Subject: A lock for our frameless glass doors

Hello,

The shopfitters who hang our frameless doors in malls and offices keep asking for a lock to go with them. Please design a deadlock for the edge of a toughened glass door, worked by key from outside and by hand from inside. Nobody may be shut in, even if a wrong key has been left in the outside.

The glass is 10 to 12 mm thick. It can't be worked after toughening, but the glassworks will first cut one notch in from the door's edge, up to 50 mm high and 120 mm deep. No metal may come within 1 mm of the glass. The lock may cover 130 x 85 mm of the door and stand out 45 mm on the key side (key removed) and 40 mm on the room side. With three keys it should weigh no more than 0.9 kg.

Owners key these doors into their own suites, so it must take a profile cylinder to DIN 18252: 33 x 17 x 10 mm, cam radius 15 mm, M5 fixing 19 mm from the plug's axis. Supply one with at least 500 key codes.

One turn should throw the bolt at least 14 mm, with no more than 1 Nm at the key against 20 N of drag. The thrown bolt must hold 1 kN, pushed inward or sideways, and resist a hacksaw. We'll draw the keeper to suit. Expect dry indoor use and ten lockings a day for ten years.

We need 30,000 a year, at a factory cost under €26 complete. We make door hardware. Our toolroom can maintain tools with one sliding core at most, and assembly is by hand at benches. Fitters carry hex keys and little else.

Regards,
Product management, door fittings

## Design

Positions are from the cylinder's axis: X toward the bolt's tip, Y up.

**1. What the brief loads**

The worst cases are 1 kN pushing the thrown bolt in, and 1 kN across it midway along its 16 mm throw. Both must reach the glass without a point load on it. Ten years means about 36,500 lockings.

**2. Holding on to the pane**

Bolting through the notch against its edge would load the glass at points. Two halves that meet metal to metal would need a different packing for each glass thickness. I clamp the pane between two halves that never meet, with a 1.5 mm fibre gasket on each face.

Three M5 screws at 4 Nm give about 2.9 kN each (4 Nm / (0.28 x 5 mm)). With friction of 0.2 on two faces they hold 3 x 2.9 x 0.2 x 2 = 3.5 kN, against 1 kN. They stand at (48, ±16) and (-33.5, 0), within 8.1 mm of the gasket's opening, so the castings bend over a short arm. A 35 mm screw has 8.2 mm of thread engaged on 12 mm glass.

A polyamide sleeve, 45 mm high, lines the notch. I ask for a notch 46 mm high, reaching 107.5 mm in from the door's edge.

**3. Which way the cylinder lies**

With its web hanging down, the cylinder reaches 24.5 mm below its axis. With walls and sleeve, a notch centred on the axis would be about 58 mm high, over the 50 allowed. Raising the axis 4 mm would bring that down to 50, but the cover's top would then stand 40.5 mm above centre: a cover 81 mm high instead of 73, and heavier when mass is already tight. I lay the web level, pointing away from the bolt.

All the works go in the key-side half, so that the clamp screws' heads are on the room side. The cylinder is a 30/35. A 30 mm inner half would end below the room-side cover; 35 stands 0.8 to 2.8 mm proud of it.

**4. A bolt that stays thrown**

The cam must return to rest before the key comes out, so it cannot hold the bolt. A spring detent would yield to a steady push. Instead a sprung lever drops one of two notches over a peg on the bolt's tail. Cam, tail and lever work in this order: the cam lifts the lever, carries the tail 16 mm, then leaves, and the lever drops.

- Peg and lever pivot are both at Y = 16, so an end load does not turn the lever.
- The lever's thinnest bridge under this load is 5.25 x 2.5 mm. At 1 kN it sees 1000/13.1 + 1000 x 5.4/11.5 = about 545 MPa, hence C45 hardened to 45 HRC. The tail is alike.
- The notches are 0.9 mm wider than the peg, so that the lever drops even if drag stops the bolt 0.4 mm short. The price is about 0.5 mm of push-back.

The bolt is zinc, 15 mm round and 10.5 over flats that keep it from turning. A hardened 5.5 mm pin inside meets the saw. With the bolt thrown, 17 mm stays between bed and lid.

**5. Getting out past a wrong key**

A spindle joins the thumbturn to the cam. The key's tip pushes a small coupling 2 mm into the spindle's notch, and only then does the plug drive the cam. Pulling the thumbturn 2.4 mm, against about 6 N, clears the coupling and leaves the cam engaged.

**6. Enough key codes**

Four cut depths on four pins give 256 codes, too few. Five pins give 1,024.

**7. Covering the castings**

The key-side cover is 19.8 mm deep. It is folded from 0.6 mm stainless, as 0.8 mm would put the lock over its mass, with every opening pierced while flat; drawing it would take a deep, sharp-cornered shell. The 11 mm room-side cover is drawn, without seams. Grub screws seat in blind holes in the castings and stand flush in the room-side cover's windows, 0.2 mm proud in the key-side cover's; foam pads stop rattle. A drawn escutcheon snaps on round the protruding cylinder.

**8. Made for 30,000 a year**

The cost aim rules out milling the two halves from solid. Zinc castings would be about 2.4 times as heavy, so they are aluminium.

- Lock body, back plate: aluminium A380, die cast without sliding cores, drilled, tapped, painted. Most inner walls draft 2.5 degrees. The bolt's channel leans 3 degrees, where the parting steps down through the end wall. The cylinder's seat is shaved square.
- Bolt, thumbturn: zinc die cast. The bolt's bore is drilled and reamed. Its rivet studs are cast on.
- Lid, tail, lever: C45, blanked, hardened, zinc plated.
- Clip: hard stainless strip, blanked.
- Covers, escutcheon: 304 stainless, brushed. The words on the room-side cover are laser-marked; the model leaves them out.
- Gaskets: die-cut fibre; one shape fits both halves.
- Sleeve (PA6), carrier for the escutcheon (ABS): moulded.
- Cylinder housing: forged brass, machined. Plug, spindle, pins, drivers and caps: turned brass; the plug's keyway is broached.
- Cam, coupling: sintered steel, one outline along the pressing axis.
- Core pin, peg: cold headed.
- Keys: nickel silver, blanked, coined and milled.
- Springs, key ring: coiled stainless wire.
- Bought: screws, dowel, detent ball, foam pads.

**9. Order at the bench**

1. Pin the plug on its key and add the coupling. Put spindle spring, cam, spindle, coupling spring and plug into the housing; fit the clip.
2. Load drivers, ball and springs; press in the caps and draw out the key.
3. Press the core pin into the bolt; rivet peg and bolt to the tail.
4. Press the dowel into the body. Add lever, spring and bolt; grease.
5. Fit the cylinder and its screw, then the lid.
6. Stick on gaskets and pads, glue the sleeve to the back plate, and add the clamp screws.
7. Screw the carrier to the deep cover. Fit covers, escutcheon, grub screws and thumbturn.
8. Wind the keys onto the ring and try the lock.

On site the fitter removes thumbturn and room-side cover, slackens the clamp and slides the lock on from the door's edge.

**10. Check against the brief**

- Glass 10 to 12 mm: met. On 12 mm the clamp screws keep 8.2 mm of thread and the cylinder stands 0.8 mm proud; on 10 mm the spigot has 4 mm free beyond it.
- Notch: met, 46 x 107.5 mm.
- Metal to glass: met; the covers' rims are nearest, at 1.3 mm.
- Area: met, 115 x 73 mm.
- Projection: met. Key side 40.7 mm; room side 36.1 mm on 10 mm glass, 38.5 with the thumbturn pulled.
- Mass: not shown; the estimate of 0.89 kg is too close to 0.9. With a key-side cover of 0.8 mm and an unpierced lid it would be 924 g, 24 too many. The 0.6 mm cover saves 14,600 mm² x 0.2 mm x 7.9 mg/mm³ = 23 g, and a window in the steel lid, clear of bolt, peg and gasket, 454 mm² x 3 mm x 7.9 mg/mm³ = 11 g. That leaves 890 g. The 10 g to spare must also carry the thicker spigot root and the other changes asked for below. The sum must be redone with them, and metal taken out if it passes 900 g. A sample must be weighed.
- DIN 18252 cylinder: met, in length 30/35. Its web bears on the screw's side of the body's seat, with 0.4 mm free on the other. An owner's own cylinder must bring its own answer to the wrong-key case. The order form and the fitting sheet therefore call for a thumbturn cylinder, keyed to the suite by its maker, that opens past any key left outside; it may cost more than ours.
- Key codes: met, 1,024.
- Throw: met, 16 mm, or 15.5 when pushed back.
- Key torque: to be tested greased, missed dry. 20 N x 15 mm is 0.3 Nm before friction; I estimate 0.4 greased. Run dry, a bolt that has been pushed back could need about 1.8 Nm. The tail's slot for the cam must be reshaped until the dry sum stays under 1 Nm; that may cost some throw, of which 1.5 mm (15.5 - 14) is to spare.
- Wrong key left in: missed. Our cylinder lets out only someone who knows to pull the thumbturn. The room-side cover is therefore marked "pull and turn" beside it, but not everyone will read that: the coupling must be changed so that turning alone frees it.
- 1 kN on the bolt, hacksaw, ten years' use: to be tested.
- Hex keys: 1.5, 2 and 3 mm fit, but can't measure the clamp's 4 Nm: missed until the back plate's spigot root is thickened to stand hand tightening. The hardest pull to expect, and the thickness it takes, have still to be worked out.
- Tools with one sliding core: met; the castings and mouldings need none.
- Cost: not costed, so €26 isn't shown; pieces, bought parts and bench time must be added up before release. Die castings, cast-on studs and the shared gasket serve it.

Weak spots still to be mended:

- The cylinder stands 5.8 mm proud of the escutcheon and can be gripped. Escutcheon and carrier must be made deeper.
- The key-side cover's grub screws can be reached from outside. Behind them is the cylinder's screw, though the cam, at rest 30 degrees off the web, still stops the cylinder being pulled out. The cover's fixing must move to where only the room side reaches it.
- The root of the back plate's spigot, as drawn, may reach yield locally at 4 Nm, so the fitting sheet states the clamp torque, and the thickened clamp must be tested on glass at the hardest pull on a hex key.
- The sleeve's glued joint is doubtful; a snap fit on the spigot must replace it.
- The body's thick front bosses freeze late in casting. Their screw holes are already cored right through, so the solid metal round them must be pocketed, and trial castings cut open to check the threads.
- The thin key ring opens under a hard tug; it needs wire thicker than 1 mm.

**11. A lock that could still shut someone in**

The model that follows lacks the changes asked for in section 10, among them the reshaped slot in the tail, the thicker spigot root and the new coupling. All hold up release. The suite cylinder does so above all: one that doesn't open past a key left outside could still shut someone in, whatever the order form says. Each make must first be tried in the lock, from inside, with a wrong key left outside.

design.py (build123d, millimetres) builds the pieces and their assembly, and ends with product, the parts list, where each made piece names the folder of its shop programs. Its other words: bodies: what moves as one, the first standing still; joins: how the copies of a body hold; joints: a tree, each at 0 in the pose drawn; stops: copies that meet at the end of a range; couples: gears, screws, belts and cables; followers: pushed along until they touch; springs: their two ends; order: each copy with the way it comes from, and how far; show: about six seconds of the product at work; stands: false if it is held, hung or bolted down; mounted: what a wall, door or bench holds; pushed: stays until it is moved on; yearly: how many are made in a year; spec: the ratings, loads, sizes and flows of such a product. Part 1 of 2:

FILE: design.py
"""Clamp-on patch lock for a glass door: pin cylinder with thumbturn, lever-locked bolt, three keys."""
from math import radians, tan

from build123d import *

# The lock's own axes start at the middle of the cam: X toward the bolt's tip, Y up, Z toward the room.

# Covers and escutcheon
LENGTH, HEIGHT, DEEP, SHALLOW = 115, 73, 20, 11
EDGE = 65.5  # from the cylinder's axis to the bolt end
MIDDLE = EDGE - LENGTH / 2
SHEET, SEAM, DRAWN, END_R = 0.6, 0.2, 0.6, 5.5
BODY_INSET = 0.8  # from the outline above to the body's face
DEEP_L, DEEP_H, DEEP_D = LENGTH - 0.4, HEIGHT - 0.4, DEEP - 0.2  # the folded cover's outside; its sheet is 0.2 thinner than that inset
DRAWN_R = 1.8  # corners of the drawn shells
NOTCH_W, NOTCH_DEPTH = 17.6, 14.7
GRUB_X, GRUB_FROM_RIM, GRUB_WINDOW, WINDOW_R = EDGE - 15, 4.7, 3.2, 0.8
GRUBS = [(GRUB_X, 1), (-3, -1)]  # X and side of a cover's two screws, staggered so that it cannot rock
GRUB_L, DOG_D, DOG_L, GRUB_THREAD, GRUB_DRILLED = 8, 2, 1.75, 7, 7.85  # tightened, a screw's dog seats on the floor of its blind hole
FOAMS, FOAM_D, FOAM_T, FOAM_ROOM = [(14, 26), (32, -26)], 8, 1.5, 1  # pads that press each cover against its screws
ESC_X, ESC_L, ESC_H, ESC_DEPTH = -12, 73, 31, 13
DIMPLE_L, DIMPLE_W, DIMPLE_DEPTH, DIMPLE_FROM_RIM = 5, 3, 0.7, 4
VESTIGE_ROOM = 0.7  # kept free over a moulding's gate, whose vestige stands up to 0.5 proud
CARRIER_H, CARRIER_WALL, CARRIER_HOLE, CARRIER_PLAY = ESC_DEPTH - DRAWN - VESTIGE_ROOM, 1.5, 3.2, 0.15
CARRIER_SCREWS, HEAD_ROOM, HEAD_DEPTH = [(11.5, -9), (-39.5, 9)], 6.6, 2.8

# Bolt
BOLT_D, BOLT_FLATS, STROKE, CORE_D, CORE_MOUTH, CORE_DOME = 15, 10.5, 16, 5.5, 7.5, 2
BOLT_L, SEAT_L, CORE_L, CORE_DRILLED, CORE_TIGHT, GUIDE_PLAY = 36, 12, 20, 21, 0.03, 0.15
STUD_D, STUD_HEAD, RIVET_PLAY = 3.5, (5, 2.2), 0.2
STUDS = [(2.4, 2.8), (7.4, -2.8)]  # from the bolt's heel; staggered, so that the tail fits one way up only

# Tail, peg and lever, greased on assembly
PLATE_T, TAIL_Z, LEVER_Z = 2.5, 0.5, -2.3
TAIL_ROOM = 1  # over the ribs that the tail runs across, since its play lets it down onto the lever
TAIL_LOW, TAIL_TOP, TALON_W, TALON_LEAD, TALON_RAMP, TALON_R = 8.6, 23.5, 6.2, 1.3, 38, 0.5
OVERRUN, SLIP = 0.5, 0.4  # how far the locked bolt can move past each end of its stroke, and back from it
PIVOT_X, PIVOT_Y, DOWEL_D, DOWEL_L, DOWEL_SEAT, DOWEL_PLAY = -22, 16, 5, 18, 4.97, 0.25
PEG_X, PEG_D, PEG_L, TENON_D, PEG_HEAD = 32, 5.5, 2.3, 4.7, (6.5, 2.2)
LEVER_LIFT, LEVER_LOW, LEVER_TOP, GATE_W = 8, 10.4, 24, PEG_D + OVERRUN + SLIP
SPRING_X, SPRING_Z, SPRING_SEAT, SPRING_ROOM, TONGUE_W, TONGUE_L = -2, LEVER_Z + PLATE_T / 2, 33, 6.4, 3.2, 4.5

# Clamp
WALL, RIB, ROOT_R, DRAFT_OUT, DRAFT_IN = 2.5, 3.5, 0.8, 1.5, 2.5
SHUT_OFF = 3  # draft of a notch through a wall, where the parting steps down and steel shuts on steel
CAST_L, CAST_H, PLATE_W = LENGTH - 2, HEIGHT - 2, HEIGHT - 2 * DRAWN - 0.2
LIP, LEDGE, LUG_W, LUG_L, LUG_Y, PAD_W, PAD_L, PAD_Y = 1.7, 1.6, 7, 9.4, 30, 16, 5.4, -32
LUGS = [(x, side * LUG_Y) for x, side in GRUBS]
LID_T, GASKET_T, GASKET_PROUD = 3, 1.5, 1.3
GAP = 8  # between the gaskets as packed; it opens for glass of 10 to 12
FORE, FORE_Y, AFT, CLAMP_PITCH, CLAMP_HOLE, CLAMP_SINK, CLAMP_HEAD = 48, 16, -33.5, 0.8, 5.5, 14, 11.2
CLAMP_SCREWS = [(FORE, FORE_Y), (FORE, -FORE_Y), (AFT, 0)]  # M5, each close to the gasket, tightened to 4 Nm
RIB_X, RIB_Y, PLATE_RIBS = 26.5, 18, (FORE - 6, FORE + 6, AFT)
LID_SCREWS, LID_HOLE, LID_SINK = [(57.5, 13), (57.5, -13), (AFT, 28), (AFT, -28)], 3.6, 6.8
LID_THREAD, LID_DRILLED = 7, 8.5
LID_WINDOW, LID_WINDOW_SIZE = (20.25, -6.75), (15.5, 29.5)  # saves mass, clear of the bolt, the peg's head and the gasket
FIXING_Y, FIXING_HOLE, FIXING_SINK = 0.2 - CAST_H / 2, 5.5, 11.4
COLLAR_L, COLLAR_WALL, COLLAR_PLAY = 27, 3, 0.2  # the cylinder's screw, tightened to 2 Nm, draws it onto the collar's lower flank
TUNNEL_W, TUNNEL_L = 12, 20
CLAMP_BOSS, PLATE_BOSS, LID_BOSS, DOWEL_BOSS = 12, 17, 7, 11
CHANNEL_X, CHANNEL_W, CHANNEL_WALL = EDGE - BOLT_L + 2, BOLT_D + 2 * GUIDE_PLAY, 3.3
CUTOUT_FRONT, CUTOUT_BACK, CUTOUT_H, CUTOUT_R, SLEEVE_WALL, SLEEVE_GATE_W = 60, -41.5, 45, 9, 1.5, 4
SPIGOT_H, SPIGOT_R, SPIGOT_BOSSES, PLATE_FLOOR, PLATE_RIM = 9, 0.5, (8.8, 8.8, 11), 2.2, 7

# Levels along Z
LID_Z = BOLT_FLATS / 2 + GUIDE_PLAY
RIM_Z = LID_Z + LID_T
PLATE_Z = RIM_Z + 2 * GASKET_T + GAP
OUTER_Z = RIM_Z + GASKET_T - GASKET_PROUD - DEEP
BACK_Z = PLATE_Z - GASKET_T + GASKET_PROUD + SHALLOW
BODY_Z = OUTER_Z + BODY_INSET
FRONT_Z = BODY_Z - SHEET
FLOOR_Z = BODY_Z + WALL
PLATE_H = BACK_Z - DRAWN - PLATE_Z
GRUB_ZS = OUTER_Z + DEEP - GRUB_FROM_RIM, BACK_Z - SHALLOW + GRUB_FROM_RIM

# Profile cylinder to DIN 18252, 30/35
ROUND_D, WEB_W, PROFILE_L, OUTER_L, INNER_L, OPENING_PLAY = 17, 10, 33, 30, 35, 0.3
WEB_END = ROUND_D / 2 - PROFILE_L
FLANGE_D, FLANGE_PROUD, FLANGE_R, MOUTH_D = 14.3, 0.8, 0.6, 5.5
FIXING_X, CAM_R, CAM_ANGLE = -19, 15, 30  # DIN 18252
BORE_D, PLUG_D, SEAT_D, SEAT_DEPTH, END_PLAY, LEAD_IN = 13, 12.95, 14.5, 1.5, 0.15, 0.3
SLOT_W, SLOT_X, CAM_Z, CAM_W, CAM_HUB, BIT_W = 10, -CAM_R - 0.6, -3.5, 8.3, 16.5, 5
GROOVE_D, GROOVE_W, CLIP_T, CLIP_GRIP = 11.4, 0.7, 0.6, 0.3
LIP_Z, NOSE_Z, PLUG_END, NOSE_D = CLIP_T - SLOT_W / 2, CAM_Z - 0.1, 0.7, 11
COUPLING_D, COUPLING_L, RECESS_D, RECESS_Z, SOCKET_D, SOCKET_Z, NOTCH, NOTCH_Z = 7, 6, 7.2, -5.5, 7.5, 3.2, 3, 2.9
HEAD_Z, SHANK_D, STEM_D, STEM_BORE, SHOULDER_Z, PULL, POCKET_D, POCKET_Z = 9, 10, 7.95, 8, 22, 2.4, 5.2, 12.5
CHAMBER_D, PIN_D, PIN_CROWN, DRIVER_L, CAP_L, CAP_X = 3, 2.9, 0.9, 5.5, 2.5, WEB_END + 0.3
DETENT_Z, DETENT_D, BALL_D = 28, 2, 2.5
KNOB_Z, STUB_L, FLAT_X = INNER_L + 3, 7.5, 3
HUB_D, HUB_H, WING_T, WING_W, WING_H, KNOB_SCREW_Z = 17, 10.5, 5, 30, 18, 4

# Key, from the corner of shoulder and back: X toward the tip, Y toward the cuts
KEY_T, BLADE_L, BLADE_W, TIP_Y, TIP_W, TIP_BEVEL = 2.2, 27.5, 8, 3.2, 2.1, 0.6
FIRST_CUT, PIN_PITCH, CUT_FLAT = 5.4, 4, 2
CODE, CUT_DEPTHS = "CBDAD", {"A": 0.3, "B": 0.8, "C": 1.3, "D": 1.8}
WARDS, WARD_DEPTH = [(3.9, -1, -3), (6.9, -1, -1.5), (5.4, 1, -3)], 0.7  # each groove's Y, face and run-out
BLADE = [(0, -2.4), (0, 0), (BLADE_L - TIP_Y, 0), (BLADE_L, TIP_Y), (BLADE_L, TIP_Y + TIP_W), (BLADE_L - 2.7, BLADE_W), (0, BLADE_W), (0, 10.7)]
NECK_X, BOW_X, BOW_Y, BOW_W, BOW_RIM = -4, -25.5, 4, 25, 0.7
EYE = [(-18.5, 13), (-22.5, 8), (-22.5, -5), (-18.5, 0)]
PANEL_X, PANEL_SIZE, HATCH_PITCH, HATCH_DEPTH = -11, (3.6, 15), 1.2, 0.2
RING_R, RING_WIRE, RING_PITCH, RING_TURNS = 10, 1, 1.05, 1.75
KEY_X, KEY_Z = -6.4, -OUTER_L - FLANGE_PROUD
MOUTH_X, TIP_Z = KEY_X + TIP_Y + TIP_W / 2, KEY_Z + BLADE_L
KEYWAY_PLAY, PIN_TOP, PIN_REST = 0.1, 6.38, 5  # without a key a pin's point drops to PIN_REST on the blade
PIN_HOLE = PLUG_D / 2 - KEY_X - PIN_REST - 0.8
CUTS = [(FIRST_CUT + i * PIN_PITCH, BLADE_W - CUT_DEPTHS[size]) for i, size in enumerate(CODE)]
PIN_ZS = [KEY_Z + x for x, _ in CUTS]

# Springs: outside, wire, fitted length, free length and coils
LEVER_SPRING = (6, 0.5, SPRING_SEAT - LEVER_TOP, 13, 5)
PIN_SPRING = (2.8, 0.25, -CAP_X - CAP_L - PLUG_D / 2 - DRIVER_L, 15, 14)
DETENT_SPRING = (2.8, 0.4, -CAP_X - CAP_L - STEM_D / 2 - BALL_D, 20, 21)
COUPLING_SPRING = (5, 0.4, POCKET_Z - TIP_Z - COUPLING_L, 17, 9)
SPINDLE_SPRING = (12.2, 0.8, SHOULDER_Z - HEAD_Z, 21, 4)

LOW, FROM_X, TO_X = (Align.CENTER, Align.CENTER, Align.MIN), (Align.MIN, Align.CENTER), (Align.MAX, Align.CENTER)
TO_BOLT, TO_WEB, UP, DOWN, FLIP = (0, 90, 0), (0, -90, 0), (-90, 0, 0), (90, 0, 0), (180, 0, 0)  # where a piece's own Z points


def level(z):
    return Plane.XY.offset(z)


def floor_edges(casting, z):
    return casting.faces().filter_by(Plane.XY).filter_by_position(Axis.Z, z - 0.01, z + 0.01).edges()


def profile(play=0):
    """The cylinder's outline, or an opening for it."""
    with BuildSketch() as outline:
        Circle(ROUND_D / 2 + play)
        with Locations((WEB_END / 2, 0)):
            SlotOverall(2 * play - WEB_END, WEB_W + 2 * play)
    return outline.sketch


def d_shape(front, back, height, radius):
    """Square toward the bolt, half round at the other end."""
    centre = back + height / 2
    with BuildSketch() as outline:
        with Locations((centre, 0)):
            Circle(height / 2)
            Rectangle(front - centre, height, align=FROM_X)
        fillet(outline.vertices().group_by(Axis.X)[-1], radius)
    return outline.sketch


def cutout(inset=0):
    """The sleeve's outline, or a line inside it; the notch in the glass runs on from it to the door's edge."""
    return d_shape(CUTOUT_FRONT - inset, CUTOUT_BACK + inset, CUTOUT_H - 2 * inset, CUTOUT_R - inset)


def plate_outline(inset=0):
    return d_shape(EDGE - 2 - inset, EDGE - LENGTH + 1.5 + inset, PLATE_W - 2 * inset, 2)


def drive(play=0):
    """The flatted round that the spindle's head shares with the cam; the plug's nose turns freely in it."""
    with BuildSketch() as outline:
        Circle((PLUG_D + play) / 2)
        Rectangle(2 * PLUG_D, NOSE_D + play, mode=Mode.INTERSECT)
    return outline.sketch


def collar(wall=0):
    """The seat round the cylinder's web, or a line outside it."""
    with BuildSketch() as outline, Locations((-COLLAR_L / 2, COLLAR_PLAY)):
        SlotOverall(COLLAR_L + 2 * wall, WEB_W + 2 * (COLLAR_PLAY + wall))
    return outline.sketch


def revolved(corners):
    """A round piece about Z, from its (radius, z) corners."""
    with BuildPart() as piece:
        with BuildSketch(Plane.XZ):
            Polygon(*corners, align=None)
        revolve(axis=Axis.Z)
    return piece.part


def drilled(d, depth):
    """The room that a twist drill leaves, from Z = 0 downward."""
    return revolved([(0, 0), (0, -depth - d / 2 / tan(radians(59))), (d / 2, -depth), (d / 2, 0)])


def grub_places(z):
    """The tops of a cover's screws, flush with the drawn cover and 0.2 proud of the folded one."""
    return [Location((x, side * HEIGHT / 2, z), (-90 * side, 0, 0)) for x, side in GRUBS]


def grub_hole():
    """M3, blind."""
    with BuildPart() as hole:
        Cylinder(1.5, 2 * GRUB_THREAD)
        add(drilled(2.5, GRUB_DRILLED))
    return hole.part


def window():
    with BuildPart() as punch:
        with BuildSketch():
            RectangleRounded(GRUB_WINDOW, GRUB_WINDOW, WINDOW_R)
        extrude(amount=2 * SHEET, both=True)
    return punch.part


def make_deep_cover():
    bend = 2 * SHEET
    with BuildPart() as cover:
        for inset, mode in (0, Mode.ADD), (SHEET, Mode.SUBTRACT):
            with BuildPart(mode=mode) as box:
                with Locations((MIDDLE, 0, inset)):
                    Box(DEEP_L - 2 * inset, DEEP_H - 2 * inset, DEEP_D, align=LOW)
                fillet(box.edges().group_by(Axis.Z)[0], bend - inset)
        for z, mitre in (0, 0), (SHEET, 32):  # bend reliefs
            with BuildSketch(level(z)), Locations((MIDDLE, 0)), GridLocations(DEEP_L, DEEP_H, 2, 2):
                Rectangle(2 * bend, 2 * bend)
            extrude(amount=SHEET, taper=mitre, mode=Mode.SUBTRACT)
        with Locations((MIDDLE, 0, bend)), GridLocations(DEEP_L - 2 * SHEET - SEAM, DEEP_H - SHEET, 2, 2):  # corner seams
            Box(SEAM, SHEET, DEEP, align=LOW, mode=Mode.SUBTRACT)
        with Locations((EDGE, 0, DEEP_D - NOTCH_DEPTH)):
            Box(2 * bend, NOTCH_W, NOTCH_DEPTH, align=LOW, mode=Mode.SUBTRACT)
        with Locations(*grub_places(DEEP_D - GRUB_FROM_RIM)):
            add(window(), mode=Mode.SUBTRACT)
        extrude(profile(OPENING_PLAY), SHEET, mode=Mode.SUBTRACT)
        with Locations(*CARRIER_SCREWS):
            Hole(CARRIER_HOLE / 2)
    return cover.part


def rounded_box(x, length, height, depth, inset=0):
    """The outside of a drawn shell, face down, or its inside."""
    with BuildPart() as box:
        with Locations((x, 0, inset)):
            Box(length - 2 * inset, height - 2 * inset, depth - inset, align=LOW)
        fillet(box.edges().filter_by(Axis.Y).group_by(Axis.Z)[0], END_R - inset)
        fillet(box.faces().filter_by(Axis.Y).edges().group_by(Axis.Z)[:-1], DRAWN_R - inset)
    return box.part


def drawn_shell(*sizes):
    with BuildPart() as shell:
        add(rounded_box(*sizes))
        add(rounded_box(*sizes, DRAWN), mode=Mode.SUBTRACT)
        extrude(profile(OPENING_PLAY), DRAWN, mode=Mode.SUBTRACT)
    return shell.part


def make_shallow_cover():
    with BuildPart() as cover:
        add(drawn_shell(MIDDLE, LENGTH, HEIGHT, SHALLOW))
        with Locations(Rot(FLIP)), Locations(*grub_places(GRUB_FROM_RIM - SHALLOW)):
            add(window(), mode=Mode.SUBTRACT)
    return cover.part


def make_escutcheon():
    with BuildPart() as shell:
        add(drawn_shell(ESC_X, ESC_L, ESC_H, ESC_DEPTH))
        for way in 1, -1:
            end = Plane((ESC_X + way * ESC_L / 2, 0, ESC_DEPTH - DIMPLE_FROM_RIM), (0, 1, 0), (-way, 0, 0))
            for face, mode in (end.offset(DRAWN), Mode.ADD), (end, Mode.SUBTRACT):
                with BuildSketch(face):
                    SlotOverall(DIMPLE_L, DIMPLE_W)
                extrude(amount=DIMPLE_DEPTH, taper=50, mode=mode)
    return shell.part


def carrier_skin(inset=0):
    radius, less = END_R - DRAWN - inset, 2 * (DRAWN + CARRIER_PLAY + inset)
    with BuildPart() as skin:
        with BuildSketch(level(CARRIER_H)), Locations((ESC_X, 0)):
            RectangleRounded(ESC_L - less, ESC_H - less, radius + 0.5)
        extrude(amount=inset - CARRIER_H, taper=1)
        fillet(skin.edges().group_by(Axis.Z)[0], radius)
    return skin.part


def carrier_notches():
    """They catch the dimples, and run on past both ends."""
    with BuildPart() as notches:
        with BuildSketch(level(CARRIER_H)), Locations((ESC_X, 0)):
            Rectangle(ESC_L + 2, DIMPLE_L + 1)
        extrude(amount=0.3 - DIMPLE_FROM_RIM - DIMPLE_W / 2, taper=SHUT_OFF)
    return notches.part


def make_carrier():
    with BuildPart() as carrier:
        add(carrier_skin())
        add(carrier_skin(CARRIER_WALL), mode=Mode.SUBTRACT)
        with Locations(*[(x, y, 1) for x, y in CARRIER_SCREWS]):  # screw bosses
            Cone(3.1, 2.9, CARRIER_H - 1, align=LOW)
        fillet(carrier.edges(Select.NEW), 0.5)
        with Locations(*[(x, y, 2) for x, y in CARRIER_SCREWS]):  # cored for tapping screws
            Cone(1.05, 1.2, CARRIER_H - 2, align=LOW, mode=Mode.SUBTRACT)
        extrude(profile(2), CARRIER_H, mode=Mode.SUBTRACT)
        add(carrier_notches(), mode=Mode.SUBTRACT)
    return carrier.part


def body_skin():
    with BuildPart() as skin:
        with BuildSketch(level(RIM_Z)), Locations((MIDDLE, 0)):
            RectangleRounded(CAST_L, CAST_H, 3)
        extrude(amount=BODY_Z - RIM_Z, taper=DRAFT_OUT)
        fillet(skin.edges().group_by(Axis.Z)[0], 1)
    return skin.part


def body_pockets():
    """Blind, in the outer face: for the heads of the carrier's screws, and for the foam pads."""
    with BuildPart() as pockets:
        for places, d, depth in (CARRIER_SCREWS, HEAD_ROOM, HEAD_DEPTH), (FOAMS, FOAM_D + 1, FOAM_ROOM):
            with BuildSketch(level(BODY_Z)), Locations(*places):
                Circle(d / 2)
            extrude(amount=depth, taper=2 * DRAFT_IN)
    return pockets.part


def bolt_channel():
    """It runs on past both ends of its walls."""
    with BuildPart() as channel:
        with BuildSketch(level(RIM_Z)), Locations((CHANNEL_X - 1, 0)):
            Rectangle(BOLT_L + 2, CHANNEL_W + 2 * RIM_Z * tan(radians(SHUT_OFF)), align=FROM_X)
        extrude(amount=-LID_Z - RIM_Z, taper=SHUT_OFF)
        fillet(floor_edges(channel, -LID_Z).filter_by(Axis.X), ROOT_R)
    return channel.part


def about(middle, size):
    return middle - size / 2, middle + size / 2


def rib(xs, ys, top=LID_Z):
    """Stands on the body's floor, between two places along X and two along Y."""
    with BuildPart() as wall:
        with BuildSketch(level(FLOOR_Z)), Locations((xs[0], ys[0])):
            Rectangle(xs[1] - xs[0], ys[1] - ys[0], align=Align.MIN)
        extrude(amount=top - FLOOR_Z, taper=DRAFT_IN)
    return wall.part

def body_casting():
    inner_l, inner_h = CAST_L - 2 * (LIP + LEDGE), CAST_H - 2 * (LIP + LEDGE)
    (back, nose), across, low = about(MIDDLE, inner_l + 2), about(0, inner_h + 2), LEVER_Z - 0.2
    bed, side = CHANNEL_W + WALL, CHANNEL_W / 2 + CHANNEL_WALL
    with BuildPart() as body:
        add(body_skin())
        with BuildSketch(level(RIM_Z)), Locations((MIDDLE, 0)):  # rebate for the lid
            RectangleRounded(CAST_L - 2 * LIP, CAST_H - 2 * LIP, 2)
        extrude(amount=-LID_T, taper=DRAFT_IN, mode=Mode.SUBTRACT)
        with BuildSketch(level(LID_Z)), Locations((MIDDLE, 0)):
            RectangleRounded(inner_l, inner_h, 2)
        extrude(amount=FLOOR_Z - LID_Z, taper=DRAFT_IN, mode=Mode.SUBTRACT)
        with BuildSketch(level(FLOOR_Z)):  # up to the rim: lugs for the cover's screws, a pad for the cylinder's
            with Locations(*LUGS):
                RectangleRounded(LUG_W, LUG_L, 1)
            with Locations((FIXING_X, PAD_Y)):
                RectangleRounded(PAD_W, PAD_L, 1)
        extrude(amount=RIM_Z - FLOOR_Z, taper=DRAFT_IN)
        with BuildSketch(level(FLOOR_Z)):  # up to the lid: screw bosses
            with Locations(*CLAMP_SCREWS):
                Circle(CLAMP_BOSS / 2)
            with Locations(*[Location(place, to_wall) for place, to_wall in zip(LID_SCREWS[2:], (90, -90))]):
                Circle(LID_BOSS / 2)
                Rectangle(LID_BOSS - 2, LID_BOSS, align=FROM_X)
        extrude(amount=LID_Z - FLOOR_Z, taper=DRAFT_IN)
        with BuildSketch(level(FLOOR_Z)):  # a collar backs the cylinder at its screw
            add(collar(COLLAR_WALL))
        extrude(amount=LID_Z - FLOOR_Z, taper=DRAFT_IN)
        add(rib(about(FIXING_X, TUNNEL_W), (PAD_Y, 0)))  # a tunnel shuts that screw's hole off from the works
        with BuildSketch(level(FLOOR_Z)), Locations((FIXING_X, -WEB_W / 2 - COLLAR_WALL - 0.5)):
            Rectangle(FIXING_HOLE, TUNNEL_L, align=(Align.CENTER, Align.MAX))
        extrude(amount=LID_Z - FLOOR_Z, taper=-DRAFT_IN, mode=Mode.SUBTRACT)
        with Locations((0, 0, FLOOR_Z)):  # room for the cam
            Cone(CAM_R + 0.4, CAM_R + 1, LID_Z - FLOOR_Z, align=LOW, mode=Mode.SUBTRACT)
        add(rib((FORE - CLAMP_BOSS / 2 + 1, nose), about(0, 2 * LID_SCREWS[0][1] + LID_BOSS)))  # the channel's mouth
        add(rib((FORE - 2, GRUB_X), across))  # ties the front bosses to the walls
        add(rib((CHANNEL_X, nose), (-side, 0)))  # the channel's walls; the tail passes over the upper one
        add(rib((CHANNEL_X, nose), (0, side), TAIL_Z - TAIL_ROOM))
        add(rib((RIB_X, nose), about(0, bed), -LID_Z))  # the bolt's bed
        add(rib((back, AFT), about(0, RIB)))  # two ribs tie the rear boss to the walls
        add(rib(about(AFT, 2 * WALL), across, TAIL_Z - TAIL_ROOM))
        add(rib(about(RIB_X, RIB), across, low))  # up to the lever: two ribs, and the dowel's boss
        add(rib((back, RIB_X), about(RIB_Y, RIB), low))
        with BuildSketch(level(FLOOR_Z)), Locations((PIVOT_X, PIVOT_Y)):
            Circle(DOWEL_BOSS / 2)
        extrude(amount=low - FLOOR_Z, taper=DRAFT_IN)
        add(rib(about(SPRING_X - 1, SPRING_ROOM + 8), about(SPRING_SEAT - 1, 5)))  # a trough for the spring, wide enough for the lever's swing
        with BuildSketch(level(SPRING_Z - SPRING_ROOM / 2)), Locations((SPRING_X - 1, SPRING_SEAT - SPRING_ROOM / 2)):
            Rectangle(SPRING_ROOM + 2, SPRING_ROOM)
        extrude(amount=RIM_Z + SPRING_ROOM, taper=-DRAFT_OUT, mode=Mode.SUBTRACT)
        fillet(floor_edges(body, FLOOR_Z), ROOT_R)
        with Locations(*[(x, y, FLOOR_Z) for x, y in CARRIER_SCREWS]):  # roofs over the pockets
            Cone(HEAD_ROOM / 2 + 2.5, HEAD_ROOM / 2 + 1, HEAD_DEPTH - 0.5, align=LOW)
        add(body_pockets(), mode=Mode.SUBTRACT)
        add(bolt_channel(), mode=Mode.SUBTRACT)
        with BuildSketch(level(LID_Z)):  # the cylinder's opening
            add(collar(-0.1))
        extrude(amount=BODY_Z - LID_Z, taper=DRAFT_IN, mode=Mode.SUBTRACT)
        with Locations((0, 0, BODY_Z)):
            Cone(ROUND_D / 2 + COLLAR_PLAY, ROUND_D / 2 + 0.5, 2 * WALL, align=LOW, mode=Mode.SUBTRACT)
        with Locations(*[(x, y, BODY_Z) for x, y in CLAMP_SCREWS]):  # cored for the drill
            Cone(1.3, 1.95, LID_Z - BODY_Z, align=LOW, mode=Mode.SUBTRACT)
        with Locations((PIVOT_X, PIVOT_Y, BODY_Z)):
            Cone(1.7, 2.1, LEVER_Z - BODY_Z, align=LOW, mode=Mode.SUBTRACT)
    return body.part


def make_lock_body():
    with BuildPart() as body:
        add(body_casting())
        extrude(collar(), DEEP, both=True, mode=Mode.SUBTRACT)  # shaved square
        with Locations(*CLAMP_SCREWS):  # M5
            Hole(2.5)
        with Locations(*[(x, y, LID_Z) for x, y in LID_SCREWS]):  # M3
            Cylinder(1.5, 2 * LID_THREAD, mode=Mode.SUBTRACT)
            add(drilled(2.5, LID_DRILLED), mode=Mode.SUBTRACT)
        with Locations(*grub_places(GRUB_ZS[0])):
            add(grub_hole(), mode=Mode.SUBTRACT)
        with Locations((PIVOT_X, PIVOT_Y)):
            Hole(DOWEL_SEAT / 2)
        with Locations(Location((FIXING_X, FIXING_Y, 0), DOWN)):
            CounterSinkHole(FIXING_HOLE / 2, FIXING_SINK / 2, -FIXING_Y - 1, 90)
    return body.part


def make_lid():
    with BuildPart() as lid:
        with BuildSketch() as blank:
            with Locations((MIDDLE, 0)):
                Rectangle(CAST_L - 2 * LIP - 0.6, CAST_H - 2 * LIP - 0.6)
            with Locations(*LUGS):
                Rectangle(LUG_W, LUG_L, mode=Mode.SUBTRACT)
            with Locations((FIXING_X, PAD_Y)):
                Rectangle(PAD_W, PAD_L, mode=Mode.SUBTRACT)
            fillet(blank.vertices(), 1.5)
            with Locations(LID_WINDOW):
                RectangleRounded(*LID_WINDOW_SIZE, 2, mode=Mode.SUBTRACT)
            add(profile(OPENING_PLAY), mode=Mode.SUBTRACT)
        extrude(amount=LID_T)
        with Locations(*CLAMP_SCREWS):
            Hole(CLAMP_HOLE / 2)
        with Locations((PIVOT_X, PIVOT_Y)):
            Hole((DOWEL_D + DOWEL_PLAY) / 2)
        with Locations(*[(x, y, LID_T) for x, y in LID_SCREWS]):
            CounterSinkHole(LID_HOLE / 2, LID_SINK / 2, LID_T, 90)
    return lid.part


def plate_casting():
    cone, top, to_glass = CLAMP_SINK / 2 - 0.4, PLATE_H - PLATE_FLOOR, Plane(Rot(FLIP))
    with BuildPart() as plate:
        extrude(plate_outline(), PLATE_RIM, taper=DRAFT_OUT)
        with BuildSketch(to_glass.offset(-PLATE_RIM)):
            add(plate_outline(WALL))
        extrude(amount=PLATE_RIM - PLATE_FLOOR, taper=DRAFT_IN, mode=Mode.SUBTRACT)
        with BuildSketch(level(PLATE_FLOOR)):  # cross ribs; the cover lies on them
            with Locations(*[(x, 0) for x in PLATE_RIBS]):
                Rectangle(RIB, PLATE_W)
            add(plate_outline(1), mode=Mode.INTERSECT)
        extrude(amount=top, taper=DRAFT_IN)
        with BuildSketch(level(PLATE_FLOOR)), Locations(*CLAMP_SCREWS):
            Circle(PLATE_BOSS / 2)
        extrude(amount=top, taper=DRAFT_IN)
        with BuildSketch(level(PLATE_FLOOR)), Locations(*[(x, side * (LUG_Y - 2)) for x, side in GRUBS]):  # lugs for the cover's screws
            RectangleRounded(LUG_W, LUG_L + 4, 1)
        extrude(amount=top, taper=DRAFT_IN)
        with BuildSketch(level(PLATE_FLOOR)), Locations(*FOAMS):  # posts for the foam pads
            Circle(FOAM_D / 2)
        extrude(amount=top - FOAM_ROOM, taper=DRAFT_IN)
        with BuildSketch(to_glass):  # spigot that enters the glass
            add(cutout(SLEEVE_WALL + SPIGOT_R))
        extrude(amount=SPIGOT_H, taper=DRAFT_IN)
        with BuildSketch(level(-SPIGOT_H)):
            add(cutout(SLEEVE_WALL + WALL + 0.2))
        extrude(amount=SPIGOT_H, taper=DRAFT_IN, mode=Mode.SUBTRACT)
        with BuildSketch(to_glass):  # bosses in it, and a rib between the front two
            for place, d in zip(CLAMP_SCREWS, SPIGOT_BOSSES):
                with Locations(place):
                    Circle(d / 2)
        extrude(amount=SPIGOT_H, taper=DRAFT_IN)
        with BuildSketch(to_glass), Locations((FORE, 0)):
            Rectangle(RIB, 2 * FORE_Y)
        extrude(amount=SPIGOT_H, taper=DRAFT_IN)
        fillet(floor_edges(plate, PLATE_FLOOR), ROOT_R)
        fillet(floor_edges(plate, 0).filter_by(lambda edge: cutout().face().is_inside(edge @ 0)), SPIGOT_R)
        extrude(profile(OPENING_PLAY), PLATE_H, mode=Mode.SUBTRACT)
        with Locations(*CLAMP_SCREWS):  # cored for the drill
            add(revolved([(0, -SPIGOT_H), (2.6, -SPIGOT_H), (2.2, 0), (2.5, PLATE_H + 2.5 - cone), (cone, PLATE_H), (0, PLATE_H)]), mode=Mode.SUBTRACT)
    return plate.part


def make_back_plate():
    with BuildPart() as plate:
        add(plate_casting())
        with Locations(*[(x, y, PLATE_H) for x, y in CLAMP_SCREWS]):
            CounterSinkHole(CLAMP_HOLE / 2, CLAMP_SINK / 2, PLATE_H + SPIGOT_H, 90)
        with Locations(*grub_places(GRUB_ZS[1] - PLATE_Z)):
            add(grub_hole(), mode=Mode.SUBTRACT)
    return plate.part


def make_gasket():
    with BuildPart() as gasket:
        with BuildSketch():
            add(plate_outline(1))
            add(cutout(-0.1), mode=Mode.SUBTRACT)
            with Locations((MIDDLE, 0)):  # relief for the sleeve's gate, in both edges so that one gasket fits either half
                RectangleRounded(SLEEVE_GATE_W + 6, CUTOUT_H + 2 * VESTIGE_ROOM, 2, mode=Mode.SUBTRACT)
        extrude(amount=GASKET_T)
    return gasket.part


def sleeve_skin(inset=0):
    return extrude(cutout(inset), PLATE_Z - RIM_Z, taper=0.6, mode=Mode.PRIVATE)


def make_sleeve():
    with BuildPart() as sleeve:
        add(sleeve_skin())
        add(sleeve_skin(SLEEVE_WALL), mode=Mode.SUBTRACT)
    return sleeve.part


def bolt_body():
    """The tip's face is X = 0."""
    half, step, lean = BOLT_FLATS / 2, SEAT_L - BOLT_L, 0.15
    with BuildPart() as bolt:
        with BuildSketch(Plane.YZ):
            Circle(BOLT_D / 2)
        extrude(amount=-BOLT_L)
        chamfer(bolt.edges().sort_by(Axis.X)[-1], 0.8)
        with BuildSketch(Plane.XZ):  # flats, and the seat for the tail
            Polygon((0, -half), (0, half), (step + lean, half), (step, TAIL_Z), (-BOLT_L, TAIL_Z), (-BOLT_L, 0), (lean - BOLT_L, -half), align=None)
        extrude(amount=BOLT_D, both=True, mode=Mode.INTERSECT)
    return bolt.part


def bolt_bore():
    """Drilled, reamed and countersunk for the core pin."""
    with BuildPart() as bore:
        with Locations(Rot(TO_BOLT)):
            add(drilled(CORE_D - 0.2, CORE_DRILLED))
            add(revolved([(0, 0), (0, 0.5 - CORE_DRILLED), (CORE_D / 2, 0.5 - CORE_DRILLED), (CORE_D / 2, (CORE_D - CORE_MOUTH) / 2), (CORE_MOUTH / 2, 0)]))
    return bore.part


def make_bolt():
    with BuildPart() as bolt:
        add(bolt_body())
        add(bolt_bore(), mode=Mode.SUBTRACT)
        with Locations(*[(x - BOLT_L, y, TAIL_Z) for x, y in STUDS]):  # studs, as riveted; their heads slide under the lid
            Cylinder(STUD_D / 2, PLATE_T, align=LOW)
            with Locations((0, 0, PLATE_T)):
                Cylinder(STUD_HEAD[0] / 2, STUD_HEAD[1], align=LOW)
    return bolt.part


def make_core_pin():
    with BuildPart() as pin:
        Cylinder((CORE_D + CORE_TIGHT) / 2, CORE_L, align=LOW)
        fillet(pin.edges().sort_by(Axis.Z)[-1], CORE_DOME)
        chamfer(pin.edges().sort_by(Axis.Z)[0], 0.4)
    return pin.part


def make_tail():
    """Drawn where it lies with the bolt thrown."""
    heel, neck = EDGE + STROKE - BOLT_L, FORE - CLAMP_BOSS / 2 - 1
    front, back, half = heel + SEAT_L - RIVET_PLAY, PIVOT_X - 6, BOLT_D / 2 - 0.3
    with BuildPart() as tail:
        with BuildSketch() as blank:
            Polygon((front, -half), (front, half), (neck, half), (neck, TAIL_TOP - 5), (neck - 5, TAIL_TOP), (back, TAIL_TOP),
                    (back, TAIL_LOW), (heel - half - TAIL_LOW, TAIL_LOW), (heel, -half), align=None)
            with Locations((STROKE / 2, 0)):  # talon for the cam
                Rectangle(TALON_W, 2 * (CAM_R + 0.6), mode=Mode.SUBTRACT)
            with Locations((STROKE / 2, TAIL_LOW + TALON_LEAD / 2)):  # its ramps are steep enough for the cam to push a slipped bolt back
                Trapezoid(TALON_W + 2 * TALON_LEAD / tan(radians(TALON_RAMP)), TALON_LEAD, TALON_RAMP, mode=Mode.SUBTRACT)
            mouth = blank.vertices().filter_by(lambda v: 0 < v.X < STROKE and v.Y < CAM_R)
            fillet(blank.vertices().filter_by(lambda v: v not in mouth), PLATE_T / 2)
            fillet(mouth, TALON_R)
            with Locations((PIVOT_X + STROKE / 2, PIVOT_Y)):  # guide and stops
                SlotOverall(STROKE + DOWEL_D + 2 * OVERRUN, DOWEL_D + DOWEL_PLAY, mode=Mode.SUBTRACT)
        extrude(amount=PLATE_T)
        with Locations((PEG_X, PIVOT_Y)):
            Hole((TENON_D + RIVET_PLAY) / 2)
        with Locations(*[(heel + x, y) for x, y in STUDS]):
            Hole((STUD_D + RIVET_PLAY) / 2)
    return tail.part


def make_peg():
    """As riveted; its head slides under the lid and keeps the tail down."""
    with BuildPart() as peg:
        with Locations((0, 0, -PEG_L)):
            Cylinder(PEG_D / 2, PEG_L, align=LOW)
        Cylinder(TENON_D / 2, PLATE_T, align=LOW)
        with Locations((0, 0, PLATE_T)):
            Cylinder(PEG_HEAD[0] / 2, PEG_HEAD[1], align=LOW)
    return peg.part


def make_lever():
    """Drawn at rest; lifted, its belly is concentric with the cam."""
    back, lobe, nose = PIVOT_X - 6.5, PEG_X - STROKE - PEG_D / 2 - OVERRUN, PEG_X + 6.5
    tooth = PIVOT_Y - 2
    belly = Vector(-PIVOT_X, -PIVOT_Y).rotate(Axis.Z, -LEVER_LIFT) + Vector(PIVOT_X, PIVOT_Y)
    with BuildPart() as lever:
        with BuildSketch() as blank:
            Polygon((back, LEVER_LOW), (lobe - 1.2, LEVER_LOW), (lobe, tooth - 1), (lobe, tooth), (nose, tooth),
                    (nose, PIVOT_Y + 6.5), (PEG_X - 10, LEVER_TOP), (back, LEVER_TOP), align=None)
            with Locations(belly):
                Circle(CAM_R, mode=Mode.SUBTRACT)
            with Locations((PEG_X - STROKE / 2, PIVOT_Y)), GridLocations(STROKE + OVERRUN - SLIP, 0, 2, 1):  # a notch for each end of the stroke
                Rectangle(GATE_W, PEG_D, mode=Mode.SUBTRACT)
            fillet(blank.vertices().sort_by(Axis.X)[2:], 0.7)
            with Locations((SPRING_X, LEVER_TOP)):  # a tongue that carries the spring
                SlotOverall(2 * TONGUE_L, TONGUE_W, rotation=90)
            fillet(blank.vertices().filter_by(lambda v: abs(v.X - SPRING_X) < TONGUE_W and abs(v.Y - LEVER_TOP) < 0.1), 0.5)
            fillet(blank.vertices().group_by(Axis.X)[0], 5)
        extrude(amount=PLATE_T)
        with Locations((PIVOT_X, PIVOT_Y)):
            Hole((DOWEL_D + DOWEL_PLAY) / 2)
    return lever.part


def make_housing():
    with BuildPart() as housing:
        with BuildSketch(level(-OUTER_L)):
            add(profile())
        extrude(amount=OUTER_L + INNER_L)
        with Locations(Location((0, 0, -OUTER_L), FLIP)):
            CounterBoreHole(BORE_D / 2, SEAT_D / 2, SEAT_DEPTH, OUTER_L + SHOULDER_Z)
        Hole(STEM_BORE / 2)
        Box(-2 * SLOT_X, ROUND_D, SLOT_W, mode=Mode.SUBTRACT)
        with Locations(Location((FIXING_X, 0, 0), DOWN)):  # M5
            Hole(2.5)
        with Locations(*[Location((0, 0, z), TO_WEB) for z in [*PIN_ZS, DETENT_Z]]):
            Cylinder(CHAMBER_D / 2, -WEB_END, align=LOW, mode=Mode.SUBTRACT)
    return housing.part


def keyway():
    """Corners of the keyway's section: the blade with play, and a ward for each groove."""
    half, top, sides = KEY_T / 2 + KEYWAY_PLAY, KEY_X + BLADE_W + KEYWAY_PLAY, {1: [], -1: []}
    for y, face, _ in WARDS:
        x = KEY_X + y
        sides[face] += [(x - WARD_DEPTH, face * half), (x, face * (half - WARD_DEPTH)), (x + WARD_DEPTH, face * half)]
    return [(-SEAT_D / 2, -half), *sides[-1], (top, -half), (top, half), *sides[1][::-1], (-SEAT_D / 2, half)]


def make_plug():
    """As it stands, half a turn from rest: its chambers face +X. They line up with the housing's when it is pulled against its clip."""
    r, nose, groove, seat = PLUG_D / 2, NOSE_D / 2, LIP_Z - GROOVE_W, SEAT_DEPTH - OUTER_L - END_PLAY
    with BuildPart() as plug:
        add(revolved([(0, PLUG_END), (nose - LEAD_IN, PLUG_END), (nose, PLUG_END - LEAD_IN), (nose, NOSE_Z), (r - LEAD_IN, NOSE_Z), (r, NOSE_Z - LEAD_IN),
                      (r, LIP_Z), (GROOVE_D / 2, LIP_Z), (GROOVE_D / 2, groove), (r, groove), (r, seat), (FLANGE_D / 2, seat), (FLANGE_D / 2, KEY_Z), (0, KEY_Z)]))
        fillet(plug.edges().filter_by(GeomType.CIRCLE).sort_by(Axis.Z)[0], FLANGE_R)
        Hole(RECESS_D / 2, -RECESS_Z)
        with Locations((MOUTH_X, 0, KEY_Z)):  # funnel for the key's tip
            Cone(MOUTH_D / 2, 0, MOUTH_D / 2, align=LOW, mode=Mode.SUBTRACT)
        with BuildSketch(level(KEY_Z)):
            Polygon(*keyway(), align=None)
        extrude(amount=PLUG_END - KEY_Z, mode=Mode.SUBTRACT)
        with Locations(*[Location((PLUG_D / 2, 0, z), TO_BOLT) for z in PIN_ZS]):
            add(drilled(CHAMBER_D, PIN_HOLE), mode=Mode.SUBTRACT)
    return plug.part

def make_spindle():
    """Its spring holds it against the plug. If its notch stands askew of the coupling, it yields, and drops on as the key turns;
    pulled by the thumbturn, it leaves the coupling, so that a wrong key shuts nobody in."""
    r, stem, stop, end = PLUG_D / 2, STEM_D / 2, SHOULDER_Z - PULL, KNOB_Z + STUB_L
    with BuildPart() as spindle:
        add(revolved([(0, PLUG_END), (r, PLUG_END), (r, HEAD_Z - LEAD_IN), (r - LEAD_IN, HEAD_Z), (SHANK_D / 2, HEAD_Z), (SHANK_D / 2, stop),
                      (stem, stop), (stem, end - LEAD_IN), (stem - LEAD_IN, end), (0, end)]))
        extrude(drive(), end, both=True, mode=Mode.INTERSECT)
        with BuildSketch(level(PLUG_END)):  # notch and socket for the coupling, pocket for its spring
            Rectangle(PLUG_D, NOTCH, align=TO_X)
        extrude(amount=NOTCH_Z - PLUG_END, mode=Mode.SUBTRACT)
        with Locations(Rot(FLIP)):
            Hole(SOCKET_D / 2, SOCKET_Z)
            add(drilled(POCKET_D, POCKET_Z), mode=Mode.SUBTRACT)
        with Locations((FLAT_X + 1, 0, KNOB_Z)):  # flat that the thumbturn drives
            Box(2, STEM_D, STUB_L, align=LOW, mode=Mode.SUBTRACT)
        with BuildSketch(Plane.YZ.offset(stem)), Locations((0, DETENT_Z - PULL / 2)):  # groove for the ball
            SlotCenterToCenter(PULL, DETENT_D, rotation=90)
        extrude(amount=0.01 - DETENT_D / 2, taper=45, mode=Mode.SUBTRACT)
    return spindle.part


def thumbturn_skin():
    with BuildPart() as knob:
        with BuildSketch():
            Circle(HUB_D / 2)
        extrude(amount=HUB_H, taper=6)
        fillet(knob.edges().sort_by(Axis.Z)[-1], 2)
        with BuildSketch():
            SlotOverall(WING_W, WING_T, rotation=90)
        extrude(amount=WING_H, taper=2)
        fillet(knob.edges(Select.NEW).filter_by(lambda edge: edge.center().Z > 1), 0.5)
        fillet(knob.edges().group_by(Axis.Z)[-1], 1.5)
    return knob.part


def thumbturn_casting():
    with BuildPart() as knob:
        add(thumbturn_skin())
        with BuildSketch():  # socket for the spindle's flatted stub
            with Locations((FLAT_X + 0.2, 0)):
                Rectangle(HUB_D, HUB_D, align=TO_X)
            Circle(STEM_BORE / 2 + 0.25, mode=Mode.INTERSECT)
        extrude(amount=STUB_L + 0.5, taper=1, mode=Mode.SUBTRACT)
        fillet(floor_edges(knob, STUB_L + 0.5), 0.4)
    return knob.part


def make_thumbturn():
    with BuildPart() as knob:
        add(thumbturn_casting())
        with Locations(Location((0, 0, KNOB_SCREW_Z), TO_BOLT)):  # M4
            Cylinder(2, HUB_D, align=LOW, mode=Mode.SUBTRACT)
    return knob.part


def make_cam():
    with BuildPart() as cam:
        with BuildSketch() as outline:
            SlotOverall(CAM_R, BIT_W, align=FROM_X)
            Circle(CAM_HUB / 2)
            fillet(outline.vertices().filter_by(lambda v: 0 < v.X < CAM_HUB / 2), 1)
            add(drive(0.2), rotation=-CAM_ANGLE, mode=Mode.SUBTRACT)
        extrude(amount=CAM_W)
    return cam.part


def make_coupling():
    """The key's tip pushes it into the spindle; its spring pushes it out. Even pushed as far as the spindle yields,
    it shuts the plug's end and keeps its lug in the keyway, so it turns only with the plug."""
    with BuildPart() as coupling:
        with BuildSketch() as outline:
            Rectangle(NOSE_D, KEY_T, align=TO_X)
            Circle(NOSE_D / 2 - 0.15, mode=Mode.INTERSECT)
            Circle(COUPLING_D / 2)
            fillet(outline.vertices().filter_by(lambda v: v.X < 0), 0.2)
        extrude(amount=COUPLING_L)
    return coupling.part


def make_clip():
    """Drawn unsprung: it grips the groove's floor."""
    r, mouth = (GROOVE_D - CLIP_GRIP) / 2, GROOVE_D / 2 - 0.5
    with BuildPart() as clip:
        with BuildSketch():
            Circle(r + 1.6)
            Circle(r, mode=Mode.SUBTRACT)
            Polygon((0, mouth), (-2.6, mouth), (-8, mouth + 3), (-8, -mouth - 3), (-2.6, -mouth), (0, -mouth), align=None, mode=Mode.SUBTRACT)
        extrude(amount=CLIP_T)
    return clip.part


def key_pin_corners(size):
    r, length = PIN_D / 2, PIN_TOP - KEY_X - BLADE_W + CUT_DEPTHS[size]
    return [(0, 0), (0.3, 0), (r, r - 0.3), (r, length), (0, length)]


def pin_corners(d, length, edge):
    return [(0, 0), (d / 2 - edge, 0), (d / 2, edge), (d / 2, length - edge), (d / 2 - edge, length), (0, length)]


DRIVER, CAP = pin_corners(PIN_D, DRIVER_L, 0.2), pin_corners(CHAMBER_D + 0.04, CAP_L, 0.2)


def make_key_pin(size):
    """Its round crown finds the housing's chamber."""
    with BuildPart() as pin:
        add(revolved(key_pin_corners(size)))
        fillet(pin.edges().filter_by(GeomType.CIRCLE).sort_by(Axis.Z)[-1], PIN_CROWN)
    return pin.part


def make_driver():
    return revolved(DRIVER)


def make_cap():
    return revolved(CAP)


def make_spring(outside, wire, fitted, *_):
    with BuildPart() as spring:
        Cylinder(outside / 2, fitted, align=LOW)
        Hole(outside / 2 - wire)
    return spring.part


def key_blank():
    low, high = BOW_Y - BOW_W / 2, BOW_Y + BOW_W / 2
    with BuildSketch() as blank:
        Polygon((BOW_X, low), (NECK_X - 4, low), (NECK_X, BLADE[0][1]), *BLADE, (NECK_X, BLADE[-1][1]), (NECK_X, high), (BOW_X + 4.5, high),
                (BOW_X, 8.5), align=None)
        fillet(blank.vertices().filter_by(lambda v: v.X < NECK_X - 1 or v.Y > high - 1), 2.5)
        with BuildSketch(mode=Mode.SUBTRACT) as eye:
            Polygon(*EYE, align=None)
            fillet(eye.vertices(), 1)
    return blank.sketch


def half_bow():
    """One face of the bow: the crossed grooves of its grip, a plain panel and a plain rim."""
    with BuildSketch() as field:
        add(key_blank())
        offset(amount=-BOW_RIM)
        split(bisect_by=Plane.YZ.offset(NECK_X), keep=Keep.BOTTOM)
    with BuildPart() as bow:
        extrude(field.sketch, KEY_T / 2)
        with Locations((PANEL_X, BOW_Y, KEY_T / 2)):
            Box(*PANEL_SIZE, 2 * HATCH_DEPTH + 0.1, mode=Mode.SUBTRACT)
        for way in 1, -1:
            with BuildSketch(Plane(((BOW_X + NECK_X) / 2, BOW_Y, KEY_T / 2), (1, way, 0), (way, -1, 0))):
                with GridLocations(HATCH_PITCH, 0, 28, 1):
                    RegularPolygon(HATCH_DEPTH, 4)
            extrude(amount=BOW_W, both=True, mode=Mode.SUBTRACT)
        with BuildSketch():
            add(key_blank())
            split(bisect_by=Plane.YZ.offset(NECK_X), keep=Keep.BOTTOM)
            add(field.sketch, mode=Mode.SUBTRACT)
        extrude(amount=KEY_T / 2)
    return bow.part


def key_blade():
    with BuildPart() as blade:
        extrude(key_blank(), KEY_T / 2, both=True)
        split(bisect_by=Plane.YZ.offset(NECK_X))
        with BuildSketch(), Locations(*CUTS):
            Trapezoid(CUT_FLAT + 4, 2, 45, rotation=180, align=(Align.CENTER, Align.MAX))
        extrude(amount=KEY_T, both=True, mode=Mode.SUBTRACT)
        with BuildSketch(Plane.XZ), Locations((BLADE_L, 0)), GridLocations(0, KEY_T, 1, 2):  # the tip's bevels
            RegularPolygon(TIP_BEVEL, 4)
        extrude(amount=-BLADE_W, mode=Mode.SUBTRACT)
        for y, face, start in WARDS:
            root = face * (KEY_T / 2 - WARD_DEPTH)
            with BuildSketch(Plane.YZ.offset(start)):
                Polygon((y, root), (y + face, root + face), (y - face, root + face), align=None)
            extrude(amount=BLADE_L - start, mode=Mode.SUBTRACT)
            with Locations(Location((start, y, root), (90 - 90 * face, 0, 0))):
                Cone(0, 1, 1, align=LOW, mode=Mode.SUBTRACT)
    return blade.part


def make_key():
    with BuildPart() as key:
        add(half_bow())
        mirror(about=Plane.XY)
        add(key_blade())
    return key.part


def make_ring():
    with BuildPart() as ring:
        with BuildLine():
            coil = Helix(RING_PITCH, RING_PITCH * RING_TURNS, RING_R)
        with BuildSketch(Plane(coil @ 0, z_dir=coil % 0)):
            Circle(RING_WIRE / 2)
        sweep(is_frenet=True)
    return ring.part


def make_socket_screw(d, length, hexagon, countersunk=True, dog=False):
    """ISO 10642, or the grub screws ISO 4026 and, with a dog point, ISO 4028."""
    head = [(d / 2, -0.62 * d), (1.12 * d, 0)] if countersunk else [(d / 2, 0)]
    tip = [(DOG_D / 2, -length), (DOG_D / 2, DOG_L - length), (d / 2, DOG_L + 0.5 - length)] if dog else [(0.4 * d, -length), (d / 2, 0.1 * d - length)]
    with BuildPart() as screw:
        add(revolved([(0, 0), (0, -length), *tip, *head]))
        with BuildSketch():
            RegularPolygon(hexagon / 2, 6, major_radius=False)
        extrude(amount=-0.5 * d, mode=Mode.SUBTRACT)
    return screw.part


def make_tapping_screw():
    """2.9 x 9.5, pan head."""
    with BuildPart() as screw:
        add(revolved([(0, -9.5), (0.3, -9.5), (1.45, -7.2), (1.45, 0), (2.75, 0), (2.75, 1.4), (1.8, 2.4), (0, 2.4)]))
        with Locations((0, 0, 2.4)), PolarLocations(0, 2, angular_range=180):
            Box(3, 0.6, 2.4, mode=Mode.SUBTRACT)
    return screw.part


X, Y, Z = Vector(0, -1, 0), Vector(0, 0, 1), Vector(-1, 0, 0)  # the lock's own axes as it stands
LOCK = Plane((0, 0, HEIGHT / 2), X, Z).location
POSE = 5
PLUG = LOCK * Rot(0, 0, POSE)
PINS_WAY = Plane(PLUG).x_dir
KEY = PLUG * Plane((KEY_X, 0, KEY_Z), (0, 0, 1), (0, 1, 0)).location
RING = Pos(54.4, -3.6, 28.4) * Rot(0, 0, 121) * Rot(85, 0, 145)
SPARE = Pos(48.2, -21.7, 6.9) * Rot(0, 0, 217) * Rot(111, 0, -14)


def at(x=0, y=0, z=0, turn=(0, 0, 0), on=LOCK):
    return on * Location((x, y, z), turn)


def point(x=0, y=0, z=0):
    return at(x, y, z).position


def pins(size):
    pin = make_key_pin(size)
    return [at(KEY_X + y, 0, KEY_Z + x, TO_BOLT, PLUG) * pin for cut, (x, y) in zip(CODE, CUTS) if cut == size]


if __name__ == "__main__":
    gasket, key, driver, cap, pin_spring = make_gasket(), make_key(), make_driver(), make_cap(), make_spring(*PIN_SPRING)
    clamp_screw, lid_screw, foam = make_socket_screw(5, 35, 3), make_socket_screw(3, 8, 2), Cylinder(FOAM_D / 2, FOAM_T, align=LOW)
    cover_screw, carrier_screw = make_socket_screw(3, GRUB_L, 1.5, False, True), make_tapping_screw()
    assembly = Compound(children=[
        at() * make_lock_body(),  # Lock body-1
        at(z=LID_Z) * make_lid(),  # Lid-1
        *[at(x, y, RIM_Z - 0.04) * lid_screw for x, y in LID_SCREWS],  # Lid screw
        *[at(z=z) * gasket for z in (RIM_Z, PLATE_Z - GASKET_T)],  # Gasket
        at(z=PLATE_Z, turn=FLIP) * make_sleeve(),  # Sleeve-1
        at(z=PLATE_Z) * make_back_plate(),  # Back plate-1
        *[at(x, y, PLATE_Z + PLATE_H - (CLAMP_SINK - CLAMP_HEAD) / 2) * clamp_screw for x, y in CLAMP_SCREWS],  # Clamp screw
        at(z=FRONT_Z) * make_deep_cover(),  # Deep cover-1
        at(z=BACK_Z, turn=FLIP) * make_shallow_cover(),  # Shallow cover-1
        *[LOCK * place * cover_screw for z in GRUB_ZS for place in grub_places(z)],  # Cover screw
        *[at(x, y, z) * foam for z in (BODY_Z + FOAM_ROOM - FOAM_T, PLATE_Z + PLATE_H - FOAM_ROOM) for x, y in FOAMS],  # Cover pad
        at(z=FRONT_Z - ESC_DEPTH) * make_escutcheon(),  # Escutcheon-1
        at(z=FRONT_Z - CARRIER_H) * make_carrier(),  # Carrier-1
        *[at(x, y, BODY_Z) * carrier_screw for x, y in CARRIER_SCREWS],  # Carrier screw
        at(EDGE + STROKE) * make_bolt(),  # Bolt-1
        at(EDGE + STROKE - CORE_L - 0.2, turn=TO_BOLT) * make_core_pin(),  # Core pin-1
        at(z=TAIL_Z) * make_tail(),  # Tail-1
        at(PEG_X, PIVOT_Y, TAIL_Z) * make_peg(),  # Peg-1
        at(z=LEVER_Z) * make_lever(),  # Lever-1
        at(PIVOT_X, PIVOT_Y, BODY_Z) * revolved(pin_corners(DOWEL_D, DOWEL_L, 0.5)),  # Dowel-1
        at(SPRING_X, SPRING_SEAT, SPRING_Z, DOWN) * make_spring(*LEVER_SPRING),  # Lever spring-1
        at() * make_housing(),  # Housing-1
        at(FIXING_X, FIXING_Y + 0.1, 0, DOWN) * make_socket_screw(5, 40, 3),  # Cylinder screw-1
        PLUG * make_plug(),  # Plug-1
        PLUG * make_spindle(),  # Spindle-1
        at(z=SHOULDER_Z, turn=FLIP) * make_spring(*SPINDLE_SPRING),  # Spindle spring-1
        at(z=-SLOT_W / 2, on=PLUG) * make_clip(),  # Clip-1
        at(z=CAM_Z, turn=(0, 0, CAM_ANGLE), on=PLUG) * make_cam(),  # Cam-1
        at(z=TIP_Z, on=PLUG) * make_coupling(),  # Coupling-1
        at(z=POCKET_Z, turn=FLIP) * make_spring(*COUPLING_SPRING),  # Coupling spring-1
        *pins("A"),  # Key pin A
        *pins("B"),  # Key pin B
        *pins("C"),  # Key pin C
        *pins("D"),  # Key pin D
        *[at(-PLUG_D / 2, 0, z, TO_WEB) * driver for z in PIN_ZS],  # Driver
        *[at(CAP_X + CAP_L, 0, z, TO_BOLT) * pin_spring for z in PIN_ZS],  # Pin spring
        *[at(CAP_X, 0, z, TO_BOLT) * cap for z in [*PIN_ZS, DETENT_Z]],  # Cap
        at(-(STEM_D + BALL_D) / 2, 0, DETENT_Z) * Sphere(BALL_D / 2),  # Ball-1
        at(CAP_X + CAP_L, 0, DETENT_Z, TO_BOLT) * make_spring(*DETENT_SPRING),  # Detent spring-1
        at(z=KNOB_Z, on=PLUG) * make_thumbturn(),  # Thumbturn-1
        at(FLAT_X + 5, 0, KNOB_Z + KNOB_SCREW_Z, TO_BOLT, PLUG) * make_socket_screw(4, 5, 2, False),  # Thumbturn screw-1
        *[place * key for place in (KEY, SPARE, SPARE * Pos(0, 0, KEY_T + 0.05))],  # Key
        RING * make_ring(),  # Ring-1
    ])

STAINLESS, BRASS, ALUMINIUM = "stainless steel 304", "brass C360", "aluminium A380"
